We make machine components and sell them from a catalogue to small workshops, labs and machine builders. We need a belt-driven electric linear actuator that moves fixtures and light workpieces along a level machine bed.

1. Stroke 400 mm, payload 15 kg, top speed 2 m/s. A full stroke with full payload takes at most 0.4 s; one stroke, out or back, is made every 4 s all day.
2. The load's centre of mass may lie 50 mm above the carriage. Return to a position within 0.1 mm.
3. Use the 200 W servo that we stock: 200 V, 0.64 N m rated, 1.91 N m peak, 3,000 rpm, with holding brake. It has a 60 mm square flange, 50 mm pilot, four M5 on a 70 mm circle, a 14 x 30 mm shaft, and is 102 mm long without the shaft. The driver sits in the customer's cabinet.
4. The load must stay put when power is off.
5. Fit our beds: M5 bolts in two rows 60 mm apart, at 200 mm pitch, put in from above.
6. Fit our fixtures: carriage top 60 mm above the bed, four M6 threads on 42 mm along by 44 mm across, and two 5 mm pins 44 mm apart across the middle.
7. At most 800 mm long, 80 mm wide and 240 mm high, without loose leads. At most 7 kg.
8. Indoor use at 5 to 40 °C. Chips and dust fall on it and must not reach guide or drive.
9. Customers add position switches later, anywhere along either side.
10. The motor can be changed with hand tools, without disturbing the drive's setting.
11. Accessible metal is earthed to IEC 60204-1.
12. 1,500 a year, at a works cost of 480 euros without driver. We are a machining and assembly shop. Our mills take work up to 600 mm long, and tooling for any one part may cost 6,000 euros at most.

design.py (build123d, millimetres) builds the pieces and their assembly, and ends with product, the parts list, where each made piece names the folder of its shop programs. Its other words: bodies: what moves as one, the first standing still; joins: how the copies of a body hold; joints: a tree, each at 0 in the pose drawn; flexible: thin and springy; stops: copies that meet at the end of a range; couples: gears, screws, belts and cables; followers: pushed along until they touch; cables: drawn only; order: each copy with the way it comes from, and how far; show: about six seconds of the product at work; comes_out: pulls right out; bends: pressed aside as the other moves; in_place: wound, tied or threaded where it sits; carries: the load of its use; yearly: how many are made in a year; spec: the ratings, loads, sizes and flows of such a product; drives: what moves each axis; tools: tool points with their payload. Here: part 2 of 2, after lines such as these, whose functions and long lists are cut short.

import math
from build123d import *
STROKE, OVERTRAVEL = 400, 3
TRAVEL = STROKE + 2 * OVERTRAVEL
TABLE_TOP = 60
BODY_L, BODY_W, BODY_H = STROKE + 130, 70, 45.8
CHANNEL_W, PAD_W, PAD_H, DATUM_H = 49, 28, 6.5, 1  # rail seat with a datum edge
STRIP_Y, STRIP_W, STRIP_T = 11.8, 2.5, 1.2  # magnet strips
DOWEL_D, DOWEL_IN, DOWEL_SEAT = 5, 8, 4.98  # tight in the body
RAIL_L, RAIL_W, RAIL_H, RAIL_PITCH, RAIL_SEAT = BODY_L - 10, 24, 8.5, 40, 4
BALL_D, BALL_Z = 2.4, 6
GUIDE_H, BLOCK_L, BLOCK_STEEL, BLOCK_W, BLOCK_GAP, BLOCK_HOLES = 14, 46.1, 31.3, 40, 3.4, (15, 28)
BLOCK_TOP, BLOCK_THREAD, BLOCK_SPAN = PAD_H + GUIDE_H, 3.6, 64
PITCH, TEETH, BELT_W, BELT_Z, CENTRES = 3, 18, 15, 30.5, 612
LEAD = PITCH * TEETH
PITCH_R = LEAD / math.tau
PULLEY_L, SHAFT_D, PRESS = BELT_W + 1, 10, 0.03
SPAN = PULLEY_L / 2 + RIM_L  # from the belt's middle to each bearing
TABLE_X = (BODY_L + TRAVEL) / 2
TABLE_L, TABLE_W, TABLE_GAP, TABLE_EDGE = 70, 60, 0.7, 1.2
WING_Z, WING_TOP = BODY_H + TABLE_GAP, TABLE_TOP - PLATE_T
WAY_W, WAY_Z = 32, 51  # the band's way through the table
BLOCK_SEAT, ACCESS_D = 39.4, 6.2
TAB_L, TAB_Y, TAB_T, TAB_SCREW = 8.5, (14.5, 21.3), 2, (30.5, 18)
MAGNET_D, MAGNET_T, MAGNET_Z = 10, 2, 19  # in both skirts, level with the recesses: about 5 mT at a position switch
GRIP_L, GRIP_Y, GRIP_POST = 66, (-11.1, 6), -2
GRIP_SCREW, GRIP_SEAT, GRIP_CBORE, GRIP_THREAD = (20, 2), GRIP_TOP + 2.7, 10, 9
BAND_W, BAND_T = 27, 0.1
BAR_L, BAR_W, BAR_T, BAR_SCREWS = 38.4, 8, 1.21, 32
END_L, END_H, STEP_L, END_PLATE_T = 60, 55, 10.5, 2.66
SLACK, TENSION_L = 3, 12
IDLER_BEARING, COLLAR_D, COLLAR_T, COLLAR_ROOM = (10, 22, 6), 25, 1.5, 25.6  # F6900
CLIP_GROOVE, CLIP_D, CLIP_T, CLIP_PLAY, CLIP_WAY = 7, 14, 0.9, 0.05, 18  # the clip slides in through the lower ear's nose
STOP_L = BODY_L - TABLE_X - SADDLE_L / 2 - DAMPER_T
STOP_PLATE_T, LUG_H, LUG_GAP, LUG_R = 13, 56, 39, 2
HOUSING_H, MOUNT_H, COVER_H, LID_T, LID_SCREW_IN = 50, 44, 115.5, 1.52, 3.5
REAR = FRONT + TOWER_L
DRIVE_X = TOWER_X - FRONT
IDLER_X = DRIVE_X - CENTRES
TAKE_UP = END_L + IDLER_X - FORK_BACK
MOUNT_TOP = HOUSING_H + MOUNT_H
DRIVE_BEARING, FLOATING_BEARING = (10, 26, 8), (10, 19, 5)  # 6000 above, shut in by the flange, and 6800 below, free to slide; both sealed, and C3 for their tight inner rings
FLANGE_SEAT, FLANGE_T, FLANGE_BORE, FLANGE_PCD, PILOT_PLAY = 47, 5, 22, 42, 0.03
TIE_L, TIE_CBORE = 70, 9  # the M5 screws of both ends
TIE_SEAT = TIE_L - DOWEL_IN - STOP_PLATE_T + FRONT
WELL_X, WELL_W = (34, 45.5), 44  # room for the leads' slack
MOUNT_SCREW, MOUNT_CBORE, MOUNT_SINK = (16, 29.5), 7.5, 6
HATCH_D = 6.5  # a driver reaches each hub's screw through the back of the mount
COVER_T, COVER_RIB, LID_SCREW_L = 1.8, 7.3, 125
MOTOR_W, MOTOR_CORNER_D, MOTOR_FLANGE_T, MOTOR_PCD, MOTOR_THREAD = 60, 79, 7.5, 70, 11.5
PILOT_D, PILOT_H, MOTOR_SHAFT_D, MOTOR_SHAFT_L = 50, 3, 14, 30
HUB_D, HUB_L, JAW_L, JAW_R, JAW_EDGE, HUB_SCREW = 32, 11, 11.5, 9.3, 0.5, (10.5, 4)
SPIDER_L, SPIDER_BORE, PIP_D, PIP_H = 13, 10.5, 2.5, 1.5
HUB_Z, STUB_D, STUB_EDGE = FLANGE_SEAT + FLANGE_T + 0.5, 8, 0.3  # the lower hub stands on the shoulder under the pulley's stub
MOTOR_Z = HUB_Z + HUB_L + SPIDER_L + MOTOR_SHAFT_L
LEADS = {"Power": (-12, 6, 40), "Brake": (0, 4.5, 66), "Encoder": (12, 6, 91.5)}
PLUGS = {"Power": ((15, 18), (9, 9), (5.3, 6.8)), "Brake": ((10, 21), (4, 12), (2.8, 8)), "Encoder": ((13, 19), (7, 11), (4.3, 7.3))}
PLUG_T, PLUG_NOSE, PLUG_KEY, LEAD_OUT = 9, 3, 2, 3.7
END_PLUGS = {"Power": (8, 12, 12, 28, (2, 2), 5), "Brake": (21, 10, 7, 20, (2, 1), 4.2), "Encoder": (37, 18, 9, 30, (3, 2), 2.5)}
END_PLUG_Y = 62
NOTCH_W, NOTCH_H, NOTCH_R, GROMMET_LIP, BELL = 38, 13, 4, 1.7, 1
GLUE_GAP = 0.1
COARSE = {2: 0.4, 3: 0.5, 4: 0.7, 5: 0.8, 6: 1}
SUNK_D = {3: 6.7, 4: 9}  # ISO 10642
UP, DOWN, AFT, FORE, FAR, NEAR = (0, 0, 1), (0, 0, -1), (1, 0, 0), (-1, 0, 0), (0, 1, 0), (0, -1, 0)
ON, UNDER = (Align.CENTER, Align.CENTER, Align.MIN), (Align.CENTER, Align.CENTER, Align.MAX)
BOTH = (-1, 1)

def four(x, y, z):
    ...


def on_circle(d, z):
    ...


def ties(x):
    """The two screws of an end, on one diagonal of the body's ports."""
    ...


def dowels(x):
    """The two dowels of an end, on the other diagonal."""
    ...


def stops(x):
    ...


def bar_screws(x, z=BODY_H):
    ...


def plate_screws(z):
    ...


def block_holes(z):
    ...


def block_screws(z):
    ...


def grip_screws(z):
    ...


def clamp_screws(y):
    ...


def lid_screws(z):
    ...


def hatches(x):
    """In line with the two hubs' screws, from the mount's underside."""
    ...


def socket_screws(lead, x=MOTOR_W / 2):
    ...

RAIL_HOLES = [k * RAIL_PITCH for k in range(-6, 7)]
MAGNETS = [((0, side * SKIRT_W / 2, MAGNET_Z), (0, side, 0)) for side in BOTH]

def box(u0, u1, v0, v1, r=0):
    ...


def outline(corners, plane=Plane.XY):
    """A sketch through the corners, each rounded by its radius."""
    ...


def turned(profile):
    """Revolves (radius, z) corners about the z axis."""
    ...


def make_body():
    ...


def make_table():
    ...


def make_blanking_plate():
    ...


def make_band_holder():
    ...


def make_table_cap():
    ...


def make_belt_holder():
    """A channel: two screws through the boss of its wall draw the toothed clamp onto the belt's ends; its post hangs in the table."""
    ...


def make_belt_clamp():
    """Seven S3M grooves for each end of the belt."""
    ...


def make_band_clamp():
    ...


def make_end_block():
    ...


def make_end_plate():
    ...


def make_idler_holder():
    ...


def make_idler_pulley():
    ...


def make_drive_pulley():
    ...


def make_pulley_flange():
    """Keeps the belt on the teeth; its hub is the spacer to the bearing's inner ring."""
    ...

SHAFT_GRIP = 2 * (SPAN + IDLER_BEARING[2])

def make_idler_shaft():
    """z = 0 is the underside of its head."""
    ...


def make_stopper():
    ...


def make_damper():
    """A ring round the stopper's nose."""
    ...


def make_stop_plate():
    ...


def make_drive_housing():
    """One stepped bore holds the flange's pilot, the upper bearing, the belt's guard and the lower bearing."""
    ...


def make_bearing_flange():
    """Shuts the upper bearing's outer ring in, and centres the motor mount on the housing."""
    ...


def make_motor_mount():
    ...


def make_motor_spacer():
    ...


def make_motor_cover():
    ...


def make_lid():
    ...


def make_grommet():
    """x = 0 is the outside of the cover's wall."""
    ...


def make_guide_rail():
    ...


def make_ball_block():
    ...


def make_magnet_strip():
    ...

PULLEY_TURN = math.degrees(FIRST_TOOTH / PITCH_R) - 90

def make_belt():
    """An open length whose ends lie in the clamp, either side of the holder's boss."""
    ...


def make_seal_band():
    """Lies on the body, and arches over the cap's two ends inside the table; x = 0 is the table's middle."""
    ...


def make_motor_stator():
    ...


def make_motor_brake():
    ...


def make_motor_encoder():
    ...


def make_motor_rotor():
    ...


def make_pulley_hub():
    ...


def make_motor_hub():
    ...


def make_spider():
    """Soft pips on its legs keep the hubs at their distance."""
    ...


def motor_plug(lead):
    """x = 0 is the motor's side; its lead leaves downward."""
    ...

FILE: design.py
def driver_plug(lead):
    """Lies along y, with its lead at y = 0, a key rib on top and a cell for each contact."""
    _, width, height, length, contacts, pitch = END_PLUGS[lead]
    face = Plane.XZ.offset(-length)
    with BuildPart() as plug:
        extrude(outline(box(-width / 2, width / 2, 0, height, 1.5), Plane.XZ), -length)
        chamfer(plug.edges().group_by(Axis.Y)[0], 0.5)
        extrude(outline(box(-1, 1, height, height + 1), face), length / 3)
        with BuildSketch(face):
            with Locations((0, height / 2)), GridLocations(pitch, pitch, *contacts):
                Rectangle(0.7 * pitch, 0.7 * pitch)
        extrude(amount=length / 4, mode=Mode.SUBTRACT)
    return plug.part


def ring(outer, inner, width):
    with BuildPart() as part:
        Cylinder(outer / 2, width, align=ON)
        Cylinder(inner / 2, width, align=ON, mode=Mode.SUBTRACT)
    return part.part


def make_drive_bearing_inner():
    return ring(15.1, DRIVE_BEARING[0], DRIVE_BEARING[2])


def make_drive_bearing_outer():
    return ring(DRIVE_BEARING[1], 15.7, DRIVE_BEARING[2])


def make_floating_bearing_inner():
    return ring(12.9, FLOATING_BEARING[0], FLOATING_BEARING[2])


def make_floating_bearing_outer():
    return ring(FLOATING_BEARING[1], 13.4, FLOATING_BEARING[2])


def make_idler_bearing_inner():
    return ring(14, IDLER_BEARING[0], IDLER_BEARING[2])


def make_idler_bearing_outer():
    _, d, width = IDLER_BEARING
    with BuildPart() as outer:
        turned([(7.25, 0), (d / 2 - 0.3, 0), (d / 2, 0.3), (d / 2, width - COLLAR_T), (COLLAR_D / 2, width - COLLAR_T), (COLLAR_D / 2, width), (7.25, width)])
    return outer.part


def make_clip():
    with BuildPart() as clip:
        add(ring(CLIP_D, CLIP_GROOVE, CLIP_T))
        extrude(outline(box(0, CLIP_D, -2.9, 2.9)), CLIP_T, mode=Mode.SUBTRACT)
    return clip.part


def pin(d, length, edge):
    with BuildPart() as part:
        Cylinder(d / 2, length, align=ON)
        chamfer(part.edges().filter_by(GeomType.CIRCLE), edge)
    return part.part


CAP_HEADS = {2: (3.8, 1.5), 3: (5.5, 2.5), 4: (7, 3), 5: (8.5, 4)}  # ISO 4762: diameter, key
PAN_HEADS = {3: (5.6, 2.4)}  # ISO 7045: diameter, height
BUTTON_HEADS = {5: (9.5, 2.75, 3)}  # ISO 7380: diameter, height, key
SUNK_KEY = {3: 2, 4: 2.5}


def socket(top, key, depth):
    with BuildSketch(Plane.XY.offset(top)) as hexagon:
        RegularPolygon(key / 2, 6, major_radius=False)
    extrude(hexagon.sketch, -depth, mode=Mode.SUBTRACT)


def shank(d, length):
    return [(0, -length), (0.38 * d, -length), (d / 2, 0.12 * d - length)]


def cap_screw(d, length):
    head, key = CAP_HEADS[d]
    with BuildPart() as screw:
        turned([*shank(d, length), (d / 2, 0), (head / 2, 0), (head / 2, 0.9 * d), (0.45 * head, d), (0, d)])
        socket(d, key, 0.55 * d)
    return screw.part


def pan_screw(d, length):
    head, high = PAN_HEADS[d]
    with BuildPart() as screw:
        turned([*shank(d, length), (d / 2, 0), (head / 2, 0), (head / 2, 0.45 * high), (0.3 * head, high), (0, high)])
        with Locations((0, 0, high)), PolarLocations(0, 2, angular_range=180):
            Box(d, d / 4, 0.6 * high, align=UNDER, mode=Mode.SUBTRACT)
    return screw.part


def button_screw(d, length):
    head, high, key = BUTTON_HEADS[d]
    with BuildPart() as screw:
        turned([*shank(d, length), (d / 2, 0), (head / 2, 0), (head / 2, 0.15 * high), (0.45 * head, 0.4 * high), (0.2 * head, high), (0, high)])
        socket(high, key, 0.4 * d)
    return screw.part


def sunk_screw(d, length):
    with BuildPart() as screw:
        turned([*shank(d, length), (d / 2, (d - SUNK_D[d]) / 2), (SUNK_D[d] / 2, 0), (0, 0)])
        socket(0, SUNK_KEY[d], 0.44 * d)
    return screw.part


def make_hatch_plug():
    """Its barb snaps in behind the mount's back wall."""
    r, wall = HATCH_D / 2 - 0.05, WELL_X[1] - REAR
    with BuildPart() as plug:
        turned([(0, 1), (r + 1, 1, 0.5), (r + 1, 0), (r, 0), (r, wall), (r + 0.35, wall - 0.2), (r - 0.3, wall - 2), (r - 0.8, wall - 2), (r - 0.8, 0), (0, 0)])
        with Locations((0, 0, -1)), PolarLocations(0, 2, angular_range=180):
            Box(2 * HATCH_D, 1, HATCH_D, align=UNDER, mode=Mode.SUBTRACT)
    return plug.part


def make_tension_bolt():
    with BuildPart() as bolt:
        with BuildSketch():
            RegularPolygon(3.5, 6, major_radius=False)
        extrude(amount=2.8)
        revolve(outline([(0, 0), (4.1, 0), (4.1, 2.4), (3.5, 2.8), (0, 2.8)], Plane.XZ), Axis.Z, mode=Mode.INTERSECT)
        turned([*shank(4, TENSION_L), (2, 0), (0, 0)])
    return bolt.part


def facing(points, out, origin=(0, 0, 0)):
    """A place at each point, with its z along out."""
    return [Plane(Vector(origin) + Vector(point), z_dir=out).location for point in points]


def mirrored(origin, gap):
    """Two places, gap above and below the origin, that look away from each other."""
    return facing([(0, 0, -gap)], DOWN, origin) + facing([(0, 0, gap)], UP, origin)


def plug_place(lead):
    y, _, z = LEADS[lead]
    return (DRIVE_X + MOTOR_W / 2, y, MOTOR_Z + z)


def end_plug(lead):
    """Where a lead's plug to the driver lies, behind the tower."""
    return (DRIVE_X + REAR + END_PLUGS[lead][0], END_PLUG_Y, 0)


TABLE_AT, DRIVE_AT = (TABLE_X, 0, 0), (DRIVE_X, 0, 0)
MOUNT_AT, COVER_AT, MOTOR_AT = (DRIVE_X, 0, HOUSING_H), (DRIVE_X, 0, MOUNT_TOP), (DRIVE_X, 0, MOTOR_Z)
IDLER_AXIS, DRIVE_AXIS = (IDLER_X, 0, BELT_Z), (DRIVE_X, 0, BELT_Z)
END_FACE = -END_L - END_PLATE_T
BARS_X = (-STEP_L / 2, BODY_L + STOP_PLATE_T / 2)

if __name__ == "__main__":
    pulley_flange, band_holder, stopper, damper, band_clamp = make_pulley_flange(), make_band_holder(), make_stopper(), make_damper(), make_band_clamp()
    strip, magnet, ball_block, hatch_plug = make_magnet_strip(), pin(MAGNET_D, MAGNET_T, 0.2), make_ball_block(), make_hatch_plug()
    idler_inner, idler_outer = make_idler_bearing_inner(), make_idler_bearing_outer()
    short_dowel, long_dowel, tie_screw, rail_screw = pin(DOWEL_D, 16, 0.5), pin(DOWEL_D, 30, 0.5), cap_screw(5, TIE_L), cap_screw(4, 10)
    block_screw, holder_screw, clamp_screw, band_screw, plate_screw = cap_screw(3, 22), button_screw(5, 10), sunk_screw(4, 8), pan_screw(3, 6), sunk_screw(3, 10)
    m3_screw, mount_screw, motor_screw, lid_screw, plug_screw = cap_screw(3, 12), cap_screw(4, 45), cap_screw(5, 30), pan_screw(3, LID_SCREW_L), cap_screw(2, 12)
    coupling = Location((DRIVE_X, 0, HUB_Z + HUB_L), (0, 0, -90))
    hubs = [coupling, coupling * Location((0, 0, SPIDER_L), (0, 180, 0))]
    hub_screw = facing([(*HUB_SCREW, -HUB_L / 2)], FAR)[0]
    lower, upper = mirrored(DRIVE_AXIS, SPAN)
    assembly = Compound(children=[
        Location() * make_body(),  # Body-1
        *[Location((BODY_L / 2, side * STRIP_Y, BODY_H)) * strip for side in BOTH],  # Magnet strip
        Location((BODY_L / 2, 0, PAD_H)) * make_guide_rail(),  # Guide rail-1
        *[Location((BODY_L / 2 + x, 0, PAD_H + RAIL_SEAT)) * rail_screw for x in RAIL_HOLES],  # Rail screw
        *[Location((TABLE_X + side * BLOCK_SPAN / 2, 0, PAD_H)) * ball_block for side in BOTH],  # Ball block
        Location(TABLE_AT) * make_table(),  # Table-1
        *[facing([point], out, TABLE_AT)[0] * Location((0, 0, -MAGNET_T - GLUE_GAP)) * magnet for point, out in MAGNETS],  # Switch magnet
        *[place * block_screw for place in facing(block_screws(BLOCK_SEAT), UP, TABLE_AT)],  # Block screw
        Location(TABLE_AT) * make_belt_holder(),  # Belt holder-1
        Location(TABLE_AT) * make_belt_clamp(),  # Belt clamp-1
        *[place * clamp_screw for place in facing(clamp_screws(GRIP_Y[0]), NEAR, TABLE_AT)],  # Belt clamp screw
        *[place * holder_screw for place in facing(grip_screws(GRIP_SEAT), UP, TABLE_AT)],  # Belt holder screw
        Location(IDLER_AXIS) * make_belt(),  # Belt-1
        Location((TABLE_X, 0, WAY_Z)) * make_table_cap(),  # Table cap-1
        Location((TABLE_X, 0, BODY_H)) * make_seal_band(),  # Seal band-1
        *[Location((TABLE_X, 0, WING_Z), (0, 0, turn)) * Location((TABLE_L / 2, 0, 0)) * band_holder for turn in (180, 0)],  # Band holder
        *[place * band_screw for place in facing(four(*TAB_SCREW, WAY_Z + TAB_T), UP, TABLE_AT)],  # Band screw
        Location((TABLE_X, 0, WING_TOP)) * make_blanking_plate(),  # Blanking plate-1
        *[place * plate_screw for place in facing(plate_screws(TABLE_TOP), UP, TABLE_AT)],  # Plate screw
        *[Location((x, 0, BODY_H + BAND_T)) * band_clamp for x in BARS_X],  # Band clamp
        *[place * band_screw for x in BARS_X for place in facing(bar_screws(x, BODY_H + BAND_T + BAR_T), UP)],  # Band screw
        *[place * short_dowel for place in facing(dowels(DOWEL_IN), FORE)],  # Short dowel
        *[place * long_dowel for place in facing(dowels(BODY_L - DOWEL_IN), AFT)],  # Long dowel
        *[place * stopper for place in facing(stops(0), AFT) + facing(stops(BODY_L), FORE)],  # Stopper
        *[place * damper for place in facing(stops(STOP_L), AFT) + facing(stops(BODY_L - STOP_L), FORE)],  # Damper
        Location() * make_end_block(),  # End block-1
        Location((-END_L, 0, 0)) * make_end_plate(),  # End plate-1
        *[place * tie_screw for place in facing(ties(END_FACE), FORE) + facing(ties(TIE_SEAT), AFT, DRIVE_AT)],  # End screw
        facing([(END_FACE, 0, BELT_Z)], FORE)[0] * make_tension_bolt(),  # Tension bolt-1
        Location(IDLER_AXIS) * make_idler_holder(),  # Idler holder-1
        Location(IDLER_AXIS, (0, 0, PULLEY_TURN)) * make_idler_pulley(),  # Idler pulley-1
        *[place * pulley_flange for axis in (IDLER_AXIS, DRIVE_AXIS) for place in mirrored(axis, PULLEY_L / 2)],  # Pulley flange
        *[place * idler_inner for place in mirrored(IDLER_AXIS, SPAN)],  # Idler bearing inner
        *[place * idler_outer for place in mirrored(IDLER_AXIS, SPAN)],  # Idler bearing outer
        Location((IDLER_X, 0, BELT_Z + SHAFT_GRIP / 2)) * make_idler_shaft(),  # Idler shaft-1
        Location((IDLER_X, 0, BELT_Z - SHAFT_GRIP / 2 - CLIP_T), (0, 0, 180)) * make_clip(),  # Clip-1
        Location((BODY_L, 0, 0)) * make_stop_plate(),  # Stop plate-1
        Location(DRIVE_AT) * make_drive_housing(),  # Drive housing-1
        Location(DRIVE_AXIS, (0, 0, PULLEY_TURN)) * make_drive_pulley(),  # Drive pulley-1
        upper * make_drive_bearing_inner(),  # Drive bearing inner-1
        upper * make_drive_bearing_outer(),  # Drive bearing outer-1
        lower * make_floating_bearing_inner(),  # Floating bearing inner-1
        lower * make_floating_bearing_outer(),  # Floating bearing outer-1
        Location((DRIVE_X, 0, FLANGE_SEAT)) * make_bearing_flange(),  # Bearing flange-1
        *[place * m3_screw for place in facing(on_circle(FLANGE_PCD, FLANGE_SEAT + FLANGE_T), UP, DRIVE_AT)],  # Flange screw
        hubs[0] * make_pulley_hub(),  # Pulley hub-1
        hubs[0] * make_spider(),  # Spider-1
        hubs[1] * make_motor_hub(),  # Motor hub-1
        *[hub * hub_screw * m3_screw for hub in hubs],  # Hub screw
        Location(MOUNT_AT) * make_motor_mount(),  # Motor mount-1
        *[place * mount_screw for place in facing(four(*MOUNT_SCREW, -MOUNT_SINK), UP, COVER_AT)],  # Mount screw
        *[place * hatch_plug for place in facing(hatches(REAR), AFT, MOUNT_AT)],  # Hatch plug
        Location(COVER_AT) * make_motor_spacer(),  # Motor spacer-1
        Location(MOTOR_AT) * make_motor_stator(),  # Motor stator-1
        Location(MOTOR_AT) * make_motor_rotor(),  # Motor rotor-1
        Location(MOTOR_AT) * make_motor_brake(),  # Motor brake-1
        Location(MOTOR_AT) * make_motor_encoder(),  # Motor encoder-1
        *[place * motor_screw for place in facing(on_circle(MOTOR_PCD, MOTOR_FLANGE_T), UP, MOTOR_AT)],  # Motor screw
        Location(plug_place("Power")) * motor_plug("Power"),  # Motor plug-1
        Location(plug_place("Brake")) * motor_plug("Brake"),  # Brake plug-1
        Location(plug_place("Encoder")) * motor_plug("Encoder"),  # Encoder plug-1
        *[place * plug_screw for lead in LEADS for place in facing(socket_screws(lead, MOTOR_W / 2 + PLUG_T), AFT, MOTOR_AT)],  # Plug screw
        Location((DRIVE_X + REAR, 0, MOUNT_TOP)) * make_grommet(),  # Grommet-1
        Location(COVER_AT) * make_motor_cover(),  # Motor cover-1
        Location((DRIVE_X, 0, MOUNT_TOP + COVER_H)) * make_lid(),  # Lid-1
        *[place * lid_screw for place in facing(lid_screws(COVER_H + LID_T), UP, COVER_AT)],  # Lid screw
        Location(end_plug("Power")) * driver_plug("Power"),  # Driver plug-1
        Location(end_plug("Brake")) * driver_plug("Brake"),  # Brake driver plug-1
        Location(end_plug("Encoder")) * driver_plug("Encoder"),  # Encoder driver plug-1
    ])


def copies(name, *numbers):
    return [f"{name}-{n}" for n in numbers]


def every(name, count):
    return copies(name, *range(1, count + 1))


def made(name, material, finish):
    return {name: {"folder": name.lower().replace(" ", "_"), "material": material, "finish": finish}}


def threads(points, out, d, depth):
    return [{"male": False, "d": d, "pitch": COARSE[d], "from": point, "to": tuple(Vector(point) - Vector(out) * depth)} for point in points]


def motor_part(grams, finish, lead=None):
    sockets = {"threads": threads(socket_screws(lead), AFT, 2, 4)} if lead else {}
    return {"bought": "AC servo motor 200 V 200 W, 0.64 N m, 3000 rpm, flange 60, with 24 V 8 W brake and 18-bit absolute encoder", "material": "steel", "finish": finish, "grams": grams, **sockets}


def hub_part(d, grams):
    return {"bought": f"jaw coupling clamp hub {HUB_D} mm, bore {d}", "material": "aluminium", "finish": "aluminium", "grams": grams,
            "threads": threads([(HUB_SCREW[0], -0.5, -HUB_L / 2)], FAR, 3, 10)}


def ring_part(name, grams):
    return {"bought": name, "material": "bearing steel", "finish": "steel", "grams": grams}


def plug_part(name, grams, finish="black plastic"):
    return {"bought": name, "material": "PBT", "finish": finish, "grams": grams}


def put(names, way, travel):
    return {"put": [names] if isinstance(names, str) else names, "from": way, "travel": travel}


def bearing(kind, n):
    return [f"{kind} bearing inner-{n}", f"{kind} bearing outer-{n}"]


def lead_way(lead):
    """From its plug on the motor down the back of the cover, through the grommet and to its plug on the bed."""
    (face, y, z), (end_x, end_y, _) = plug_place(lead), end_plug(lead)
    x, exit_z, bend = face + LEAD_OUT, MOUNT_TOP + NOTCH_H / 2, 18.5
    return [["frame", (x, y, z - PLUGS[lead][0][1] / 2), DOWN], ["frame", (x, y, exit_z + bend), DOWN], ["frame", (x + bend, y, exit_z), AFT],
            ["frame", (x + bend + 22, y + 12, exit_z - 26), (0, 0.35, -1)], ["frame", (end_x, end_y, END_PLUGS[lead][2] / 2), FAR]]


SILVER, GREY = "#d4d1d8 anodised aluminium", "#918a97 paint"
PROFILE, BAR_STOCK, SHEET = "aluminium 6063-T6", "aluminium 6061-T6", "aluminium 5052-H32"
MOTOR = ["Motor stator-1", "Motor rotor-1", "Motor brake-1", "Motor encoder-1"]
RATED_TORQUE, PEAK_TORQUE, PAYLOAD = 0.64, 1.91, 15
BELT_TENSION = 136
RATED_THRUST, PEAK_THRUST = int(RATED_TORQUE * 1000 / PITCH_R), int(PEAK_TORQUE * 1000 / PITCH_R)

product = {
    "name": "Belt-driven electric slider, size 32, 400 mm stroke",
    "yearly": 1500,
    "pieces": {
        **made("Body", PROFILE, SILVER), **made("Table", PROFILE, SILVER), **made("Blanking plate", SHEET, SILVER),
        **made("Band holder", "acetal (POM)", "#d4d1d8 plastic"), **made("Table cap", "acetal (POM)", "#d4d1d8 plastic"),
        **made("Belt holder", "free-cutting steel 11SMnPb30", "zinc steel"), **made("Belt clamp", BAR_STOCK, "aluminium"),
        **made("Band clamp", "stainless steel 304", "stainless steel"),
        **made("End block", PROFILE, GREY), **made("End plate", "structural steel S355", GREY),
        **made("Idler holder", BAR_STOCK, "aluminium"), **made("Idler pulley", BAR_STOCK, "aluminium"),
        **made("Idler shaft", "stainless steel 303", "stainless steel"), **made("Pulley flange", BAR_STOCK, "aluminium"),
        **made("Stopper", BAR_STOCK, "aluminium"), **made("Damper", "rubber NBR", "black rubber"),
        **made("Stop plate", BAR_STOCK, GREY), **made("Drive housing", PROFILE, GREY),
        **made("Drive pulley", BAR_STOCK, "aluminium"), **made("Bearing flange", BAR_STOCK, "aluminium"),
        **made("Motor mount", PROFILE, GREY), **made("Motor cover", PROFILE, SILVER), **made("Lid", SHEET, SILVER),
        **made("Motor spacer", BAR_STOCK, "aluminium"), **made("Grommet", "rubber NBR", "black rubber"),
        "Guide rail": {"bought": f"linear ball guide rail MGW12 x {RAIL_L}", "material": "hardened steel", "finish": "steel", "grams": 775},
        "Ball block": {"bought": "linear ball guide block MGW12C", "material": "hardened steel", "finish": "steel", "grams": 71,
                       "threads": threads(block_holes(GUIDE_H), UP, 3, BLOCK_THREAD)},
        "Belt": {"bought": f"toothed belt S3M, {BELT_W} wide, glass cord, open length", "material": "rubber", "finish": "black rubber", "grams": 48},
        "Seal band": {"bought": f"slit strip {BAND_W} x {BAND_T}, hard magnetic stainless", "material": "stainless steel 430", "finish": "#e0e0e2 steel", "grams": 12, "flexible": True},
        "Magnet strip": {"bought": f"bonded ferrite magnet strip {STRIP_W} x {STRIP_T}", "material": "rubber", "finish": "black rubber", "grams": 6},
        "Switch magnet": {"bought": f"MAGNET {MAGNET_D}x{MAGNET_T}"},
        "Motor stator": motor_part(720, "black paint", "Power"), "Motor rotor": motor_part(220, "steel"),
        "Motor brake": motor_part(380, "dark grey paint", "Brake"), "Motor encoder": motor_part(80, "black plastic", "Encoder"),
        "Motor plug": plug_part("power plug for servo motor, 3 poles and earth, 250 V 6 A, keyed, angled, with cord grip", 7),
        "Brake plug": plug_part("brake plug for servo motor, 2 poles, 30 V 1 A, keyed, angled, with cord grip", 5),
        "Encoder plug": plug_part("encoder plug for servo motor, 6 poles and screen, 30 V 1 A, keyed, angled, with cord grip", 6),
        "Driver plug": plug_part("power cable plug to the servo driver, 3 poles and earth, 250 V 6 A, keyed", 8),
        "Brake driver plug": plug_part("brake cable plug to the servo driver, 2 poles, 30 V 1 A, keyed", 4, "white plastic"),
        "Encoder driver plug": plug_part("encoder cable plug to the servo driver, 6 poles and screen, 30 V 1 A, keyed", 10, "grey plastic"),
        "Hatch plug": {"bought": f"snap-in blanking plug for a {HATCH_D} hole", "material": "LDPE", "finish": "black plastic", "grams": 0.1},
        "Pulley hub": hub_part(STUB_D, 24), "Motor hub": hub_part(MOTOR_SHAFT_D, 22),
        "Spider": {"bought": f"jaw coupling spider {HUB_D} mm, 98 Shore A", "material": "TPU", "finish": "black plastic", "grams": 5},
        "Drive bearing inner": ring_part("ball bearing 6000-2RS C3 10x26x8", 6), "Drive bearing outer": ring_part("ball bearing 6000-2RS C3 10x26x8", 13),
        "Floating bearing inner": ring_part("ball bearing 6800-2RS C3 10x19x5", 2), "Floating bearing outer": ring_part("ball bearing 6800-2RS C3 10x19x5", 3.5),
        "Idler bearing inner": {"bought": "flanged ball bearing F6900-2RS C3 10x22x6", "material": "bearing steel", "finish": "steel", "grams": 3},
        "Idler bearing outer": {"bought": "flanged ball bearing F6900-2RS C3 10x22x6", "material": "bearing steel", "finish": "steel", "grams": 8},
        "Clip": {"bought": f"DIN6799 {CLIP_GROOVE}"}, "Short dowel": {"bought": "ISO2338 5x16"}, "Long dowel": {"bought": "ISO2338 5x30"},
        "Rail screw": {"bought": "ISO4762 M4x10"}, "Block screw": {"bought": "ISO4762 M3x22"}, "Belt holder screw": {"bought": "ISO7380 M5x10"},
        "Belt clamp screw": {"bought": "ISO10642 M4x8"}, "Band screw": {"bought": "ISO7045 M3x6"}, "Plate screw": {"bought": "ISO10642 M3x10"},
        "End screw": {"bought": f"ISO4762 M5x{TIE_L}", "finish": "zinc steel"}, "Tension bolt": {"bought": f"ISO4017 M4x{TENSION_L}"}, "Flange screw": {"bought": "ISO4762 M3x12"},
        "Hub screw": {"bought": "ISO4762 M3x12"}, "Mount screw": {"bought": "ISO4762 M4x45"}, "Motor screw": {"bought": "ISO4762 M5x30"},
        "Plug screw": {"bought": "ISO4762 M2x12"},
        "Lid screw": {"bought": f"long cross-recessed pan head screw M3x{LID_SCREW_L}", "material": "steel", "finish": "blackened steel", "grams": 7,
                      "threads": [{"male": True, "d": 3, "pitch": COARSE[3], "from": (0, 0, 20 - LID_SCREW_L), "to": (0, 0, -LID_SCREW_L)}]},
    },
    "bodies": {
        "frame": [],
        "table": [*every("Ball block", 2), "Table-1", "Belt holder-1", "Belt clamp-1", "Table cap-1", "Blanking plate-1", *every("Switch magnet", 2), *every("Block screw", 8),
                  *every("Belt clamp screw", 2), *every("Belt holder screw", 2), *every("Band holder", 2), *every("Band screw", 4), *every("Plate screw", 2)],
        "drive shaft": ["Motor rotor-1", "Motor hub-1", "Spider-1", "Pulley hub-1", "Drive pulley-1", *every("Hub screw", 2), *copies("Pulley flange", 3, 4),
                        "Drive bearing inner-1", "Floating bearing inner-1"],
        "idler holder": ["Idler holder-1", *every("Idler bearing outer", 2)],
        "idler": ["Idler pulley-1", "Idler shaft-1", "Clip-1", *every("Pulley flange", 2), *every("Idler bearing inner", 2)],
        "tension bolt": ["Tension bolt-1"],
    },
    # Every screw goes in with medium thread locker. The band is also gripped at both ends, under the band clamps.
    "joins": [
        *[[name, "Body-1", "glue"] for name in every("Magnet strip", 2)],
        *[["Seal band-1", name, "magnet"] for name in every("Magnet strip", 2)],
        *[[name, "Table-1", "glue"] for name in every("Switch magnet", 2)],
        *[[name, "Body-1", "press"] for name in every("Short dowel", 2) + every("Long dowel", 2)],
        *[[f"Stopper-{n}", "End block-1" if n < 3 else "Stop plate-1", "glue"] for n in range(1, 5)],
        *[[f"Damper-{n}", f"Stopper-{n}", "glue"] for n in range(1, 5)],
        ["Idler pulley-1", "Idler shaft-1", "press"],
        *[[name, "Idler shaft-1", "press"] for name in every("Idler bearing inner", 2)],
        ["Drive bearing inner-1", "Drive pulley-1", "press"], ["Floating bearing inner-1", "Drive pulley-1", "press"],
        *[[name, "Motor mount-1", "snap"] for name in every("Hatch plug", 2)],
        ["Pulley hub-1", "Drive pulley-1", "clamp"], ["Motor hub-1", "Motor rotor-1", "clamp"],
    ],
    "joints": [
        {"name": "stroke", "type": "slide", "on": "frame", "moves": "table", "at": (TABLE_X, 0, PAD_H + BALL_Z), "axis": FORE, "range": [0, TRAVEL]},
        {"name": "motor", "type": "hinge", "on": "frame", "moves": "drive shaft", "at": DRIVE_AXIS, "axis": UP},
        {"name": "tension", "type": "slide", "on": "frame", "moves": "idler holder", "at": IDLER_AXIS, "axis": AFT, "range": [-TAKE_UP, SLACK]},
        {"name": "tension bolt", "type": "screw", "on": "idler holder", "moves": "tension bolt", "at": (END_FACE, 0, BELT_Z), "axis": AFT,
         "pitch": COARSE[4], "range": [round((END_PLATE_T + TAKE_UP - TENSION_L - 0.5) * 360 / COARSE[4]), TAKE_UP * 360 / COARSE[4]], "comes_out": True},
        {"name": "idler", "type": "hinge", "on": "idler holder", "moves": "idler", "at": IDLER_AXIS, "axis": UP},
    ],
    "stops": [
        {"joint": "stroke", "at": 0, "between": ["Table-1", "Damper-3"]}, {"joint": "stroke", "at": TRAVEL, "between": ["Table-1", "Damper-1"]},
        {"joint": "tension", "at": SLACK, "between": ["Idler holder-1", "End block-1"]}, {"joint": "tension", "at": -TAKE_UP, "between": ["Idler holder-1", "End plate-1"]},
    ],
    "couples": [
        {"follows": "motor", "drive": "stroke", "ratio": -360 / LEAD, "between": ["Drive pulley-1", "Belt clamp-1"], "belt": "Belt-1"},
        {"follows": "idler", "drive": "motor", "ratio": 1, "between": ["Idler pulley-1", "Drive pulley-1"], "belt": "Belt-1"},
    ],
    # The belt's pull draws the idler holder in until the bolt's head sits on the end plate
    "followers": [{"joint": "tension", "between": ["Tension bolt-1", "End plate-1"], "toward": 1}],
    "bends": [["Seal band-1", name] for name in ("Table cap-1", "Table-1", *every("Band holder", 2))],
    "drives": [{"joint": "stroke", "by": MOTOR[:2], "rated": RATED_THRUST, "peak": PEAK_THRUST, "speed": 2000, "brake": True}],
    "tools": [{"on": "Blanking plate-1", "at": (TABLE_X, 0, TABLE_TOP), "payload_kg": PAYLOAD}],
    # The servo driver stands in its own cabinet and feeds all three rails through the driver plugs:
    # power lead, 4 x 0.75 mm2: U, V, W and earth from the driver's bridge, 200 V, 1.3 A rated and 3.9 A peak, to the stator;
    # brake lead, 2 x 0.5 mm2: 24 V 0.33 A from the driver's brake relay, with a surge suppressor there, to the brake;
    # encoder lead, 3 screened pairs: 5 V 0.15 A, the serial pair and the 3.6 V battery, to the encoder.
    # The cabinet holds the breaker, the fuses and a regeneration resistor. Its stop button gives a category 1 stop: the driver brakes at peak torque
    # (15 kg from 2 m/s in 145 mm, and never past its soft limits), and 0.2 s later a safety relay opens safe torque off and the brake relay.
    # If the supply fails, the driver's dynamic brake shorts the windings and the holding brake falls in. The dampers are for homing and jogging. No wire goes to the table.
    # Earth and the motor's heat pass from its flange through the bare seats and screws of spacer, mount, housing and stop plate to the body and the bed.
    "cables": [{"d": d, "finish": "black rubber", "through": lead_way(lead)} for lead, (_, d, _) in LEADS.items()],
    "order": [
        {"put": ["Body-1"]}, put(every("Magnet strip", 2), UP, 5), put("Guide rail-1", AFT, BODY_L), put(every("Rail screw", len(RAIL_HOLES)), UP, 50),
        put(every("Long dowel", 2), AFT, 15), put(every("Short dowel", 2), FORE, 15),
        {"group": "stop plate", "steps": [{"put": ["Stop plate-1"]}, put(copies("Stopper", 3, 4), FORE, 10), put(copies("Damper", 3, 4), FORE, 10)]},
        put("@stop plate", AFT, 35), put("Drive housing-1", AFT, 20), put(copies("End screw", 3, 4), AFT, 110),
        put(bearing("Floating", 1), UP, 40), put("Pulley flange-3", UP, 35),
        # The idler's shaft is pressed in against a sleeve under the lower inner ring
        {"group": "idler", "steps": [{"put": ["Idler holder-1"]}, put(bearing("Idler", 1), DOWN, 15), put("Pulley flange-1", AFT, 30), put("Idler pulley-1", AFT, 30),
                                     put("Pulley flange-2", AFT, 30), put(bearing("Idler", 2), UP, 15), put("Idler shaft-1", UP, 40), put("Clip-1", AFT, 25)]},
        {"group": "end block", "steps": [{"put": ["End block-1"]}, put(every("Stopper", 2), AFT, 10), put(every("Damper", 2), AFT, 10)]},
        {"group": "table", "steps": [{"put": ["Table-1"]}, *[put(f"Switch magnet-{n}", out, 15) for n, (_, out) in enumerate(MAGNETS, 1)]]},
        # On the bench, all in view: the belt is passed through the open sides of the idler's fork, the end block is slid along both runs onto the fork,
        # the belt's ends are clamped, and table and blocks are screwed on
        {"group": "carriage", "steps": [{"put": ["@idler"]}, {"put": ["Belt-1"], "in_place": "threaded"}, put("@end block", AFT, CENTRES + END_L),
                                        put("Belt holder-1", DOWN, 25), put("Belt clamp-1", UP, 20), put(every("Belt clamp screw", 2), NEAR, 15),
                                        put("@table", UP, 35), put(every("Belt holder screw", 2), UP, 25), put(every("Ball block", 2), DOWN, 15), put(every("Block screw", 8), UP, 45)]},
        # One hand runs the table along the rail to its stop, which lays the short loop ahead of it in the housing's guard; the other sets the end block on its dowels
        put("@carriage", FORE, CENTRES), put("End plate-1", FORE, 10), put(every("End screw", 2), FORE, 75),
        # The drive pulley goes down through that loop while the belt is slack, and is pressed by its stub into the lower inner ring, which stands on a sleeve
        {"group": "drive pulley", "steps": [{"put": ["Drive pulley-1"]}, put("Pulley flange-4", UP, 30), put(bearing("Drive", 1), UP, 30)]},
        put("@drive pulley", UP, 45), put("Bearing flange-1", UP, 20), put(every("Flange screw", 4), UP, 20), put("Tension bolt-1", FORE, 15),
        # The coupling is stacked in the open; its upper hub is clamped last, through the hatch, so that the motor's screws cannot thrust on it
        put("Pulley hub-1", UP, 20), put("Hub screw-1", AFT, 25), put("Spider-1", UP, 15), put("Motor hub-1", UP, 15),
        put("Motor mount-1", UP, 40), put(every("Mount screw", 4), UP, 55), put("Motor spacer-1", UP, 10),
        put(MOTOR, UP, 35), put(every("Motor screw", 4), UP, 125), put("Hub screw-2", AFT, 60), put(every("Hatch plug", 2), AFT, 10),
        put(["Motor plug-1", "Brake plug-1", "Encoder plug-1"], AFT, 10), put(every("Plug screw", 6), AFT, 15),
        put("Grommet-1", AFT, 10), put("Motor cover-1", UP, 120), put("Lid-1", UP, 10), put(every("Lid screw", 4), UP, 130),
        put(["Driver plug-1", "Brake driver plug-1", "Encoder driver plug-1"], UP, 15),
        put("Table cap-1", UP, 10), put("Seal band-1", UP, 20), put(every("Band holder", 2), UP, 15), put(every("Band screw", 4), UP, 15),
        put("Blanking plate-1", UP, 10), put(every("Plate screw", 2), UP, 15), put(every("Band clamp", 2), UP, 15), put(copies("Band screw", 5, 6, 7, 8), UP, 20),
    ],
    "show": [{"move": {"stroke": STROKE + OVERTRAVEL}, "seconds": 1.6}, {"move": {"stroke": STROKE / 2}, "seconds": 1},
             {"move": {"stroke": STROKE * 3 / 4}, "seconds": 0.7}, {"move": {"stroke": STROKE / 4}, "seconds": 1},
             {"move": {"stroke": STROKE}, "seconds": 1}, {"move": {"stroke": 0}, "seconds": 1.2}],
    "carries": [{"on": ["Blanking plate-1"], "newtons": round(PAYLOAD * 9.81)}],
    "spec": {"grams": 5800, "volts": 200, "watts": 200, "mates": [["Motor mount-1", f"PCD {MOTOR_PCD}"], ["Table-1", "M6"]],
             "loads": [{"joint": "stroke", "newtons": PEAK_THRUST}, {"on": "Idler pulley-1", "newtons": 2 * BELT_TENSION + PEAK_THRUST, "way": AFT, "at": IDLER_AXIS}]},
}
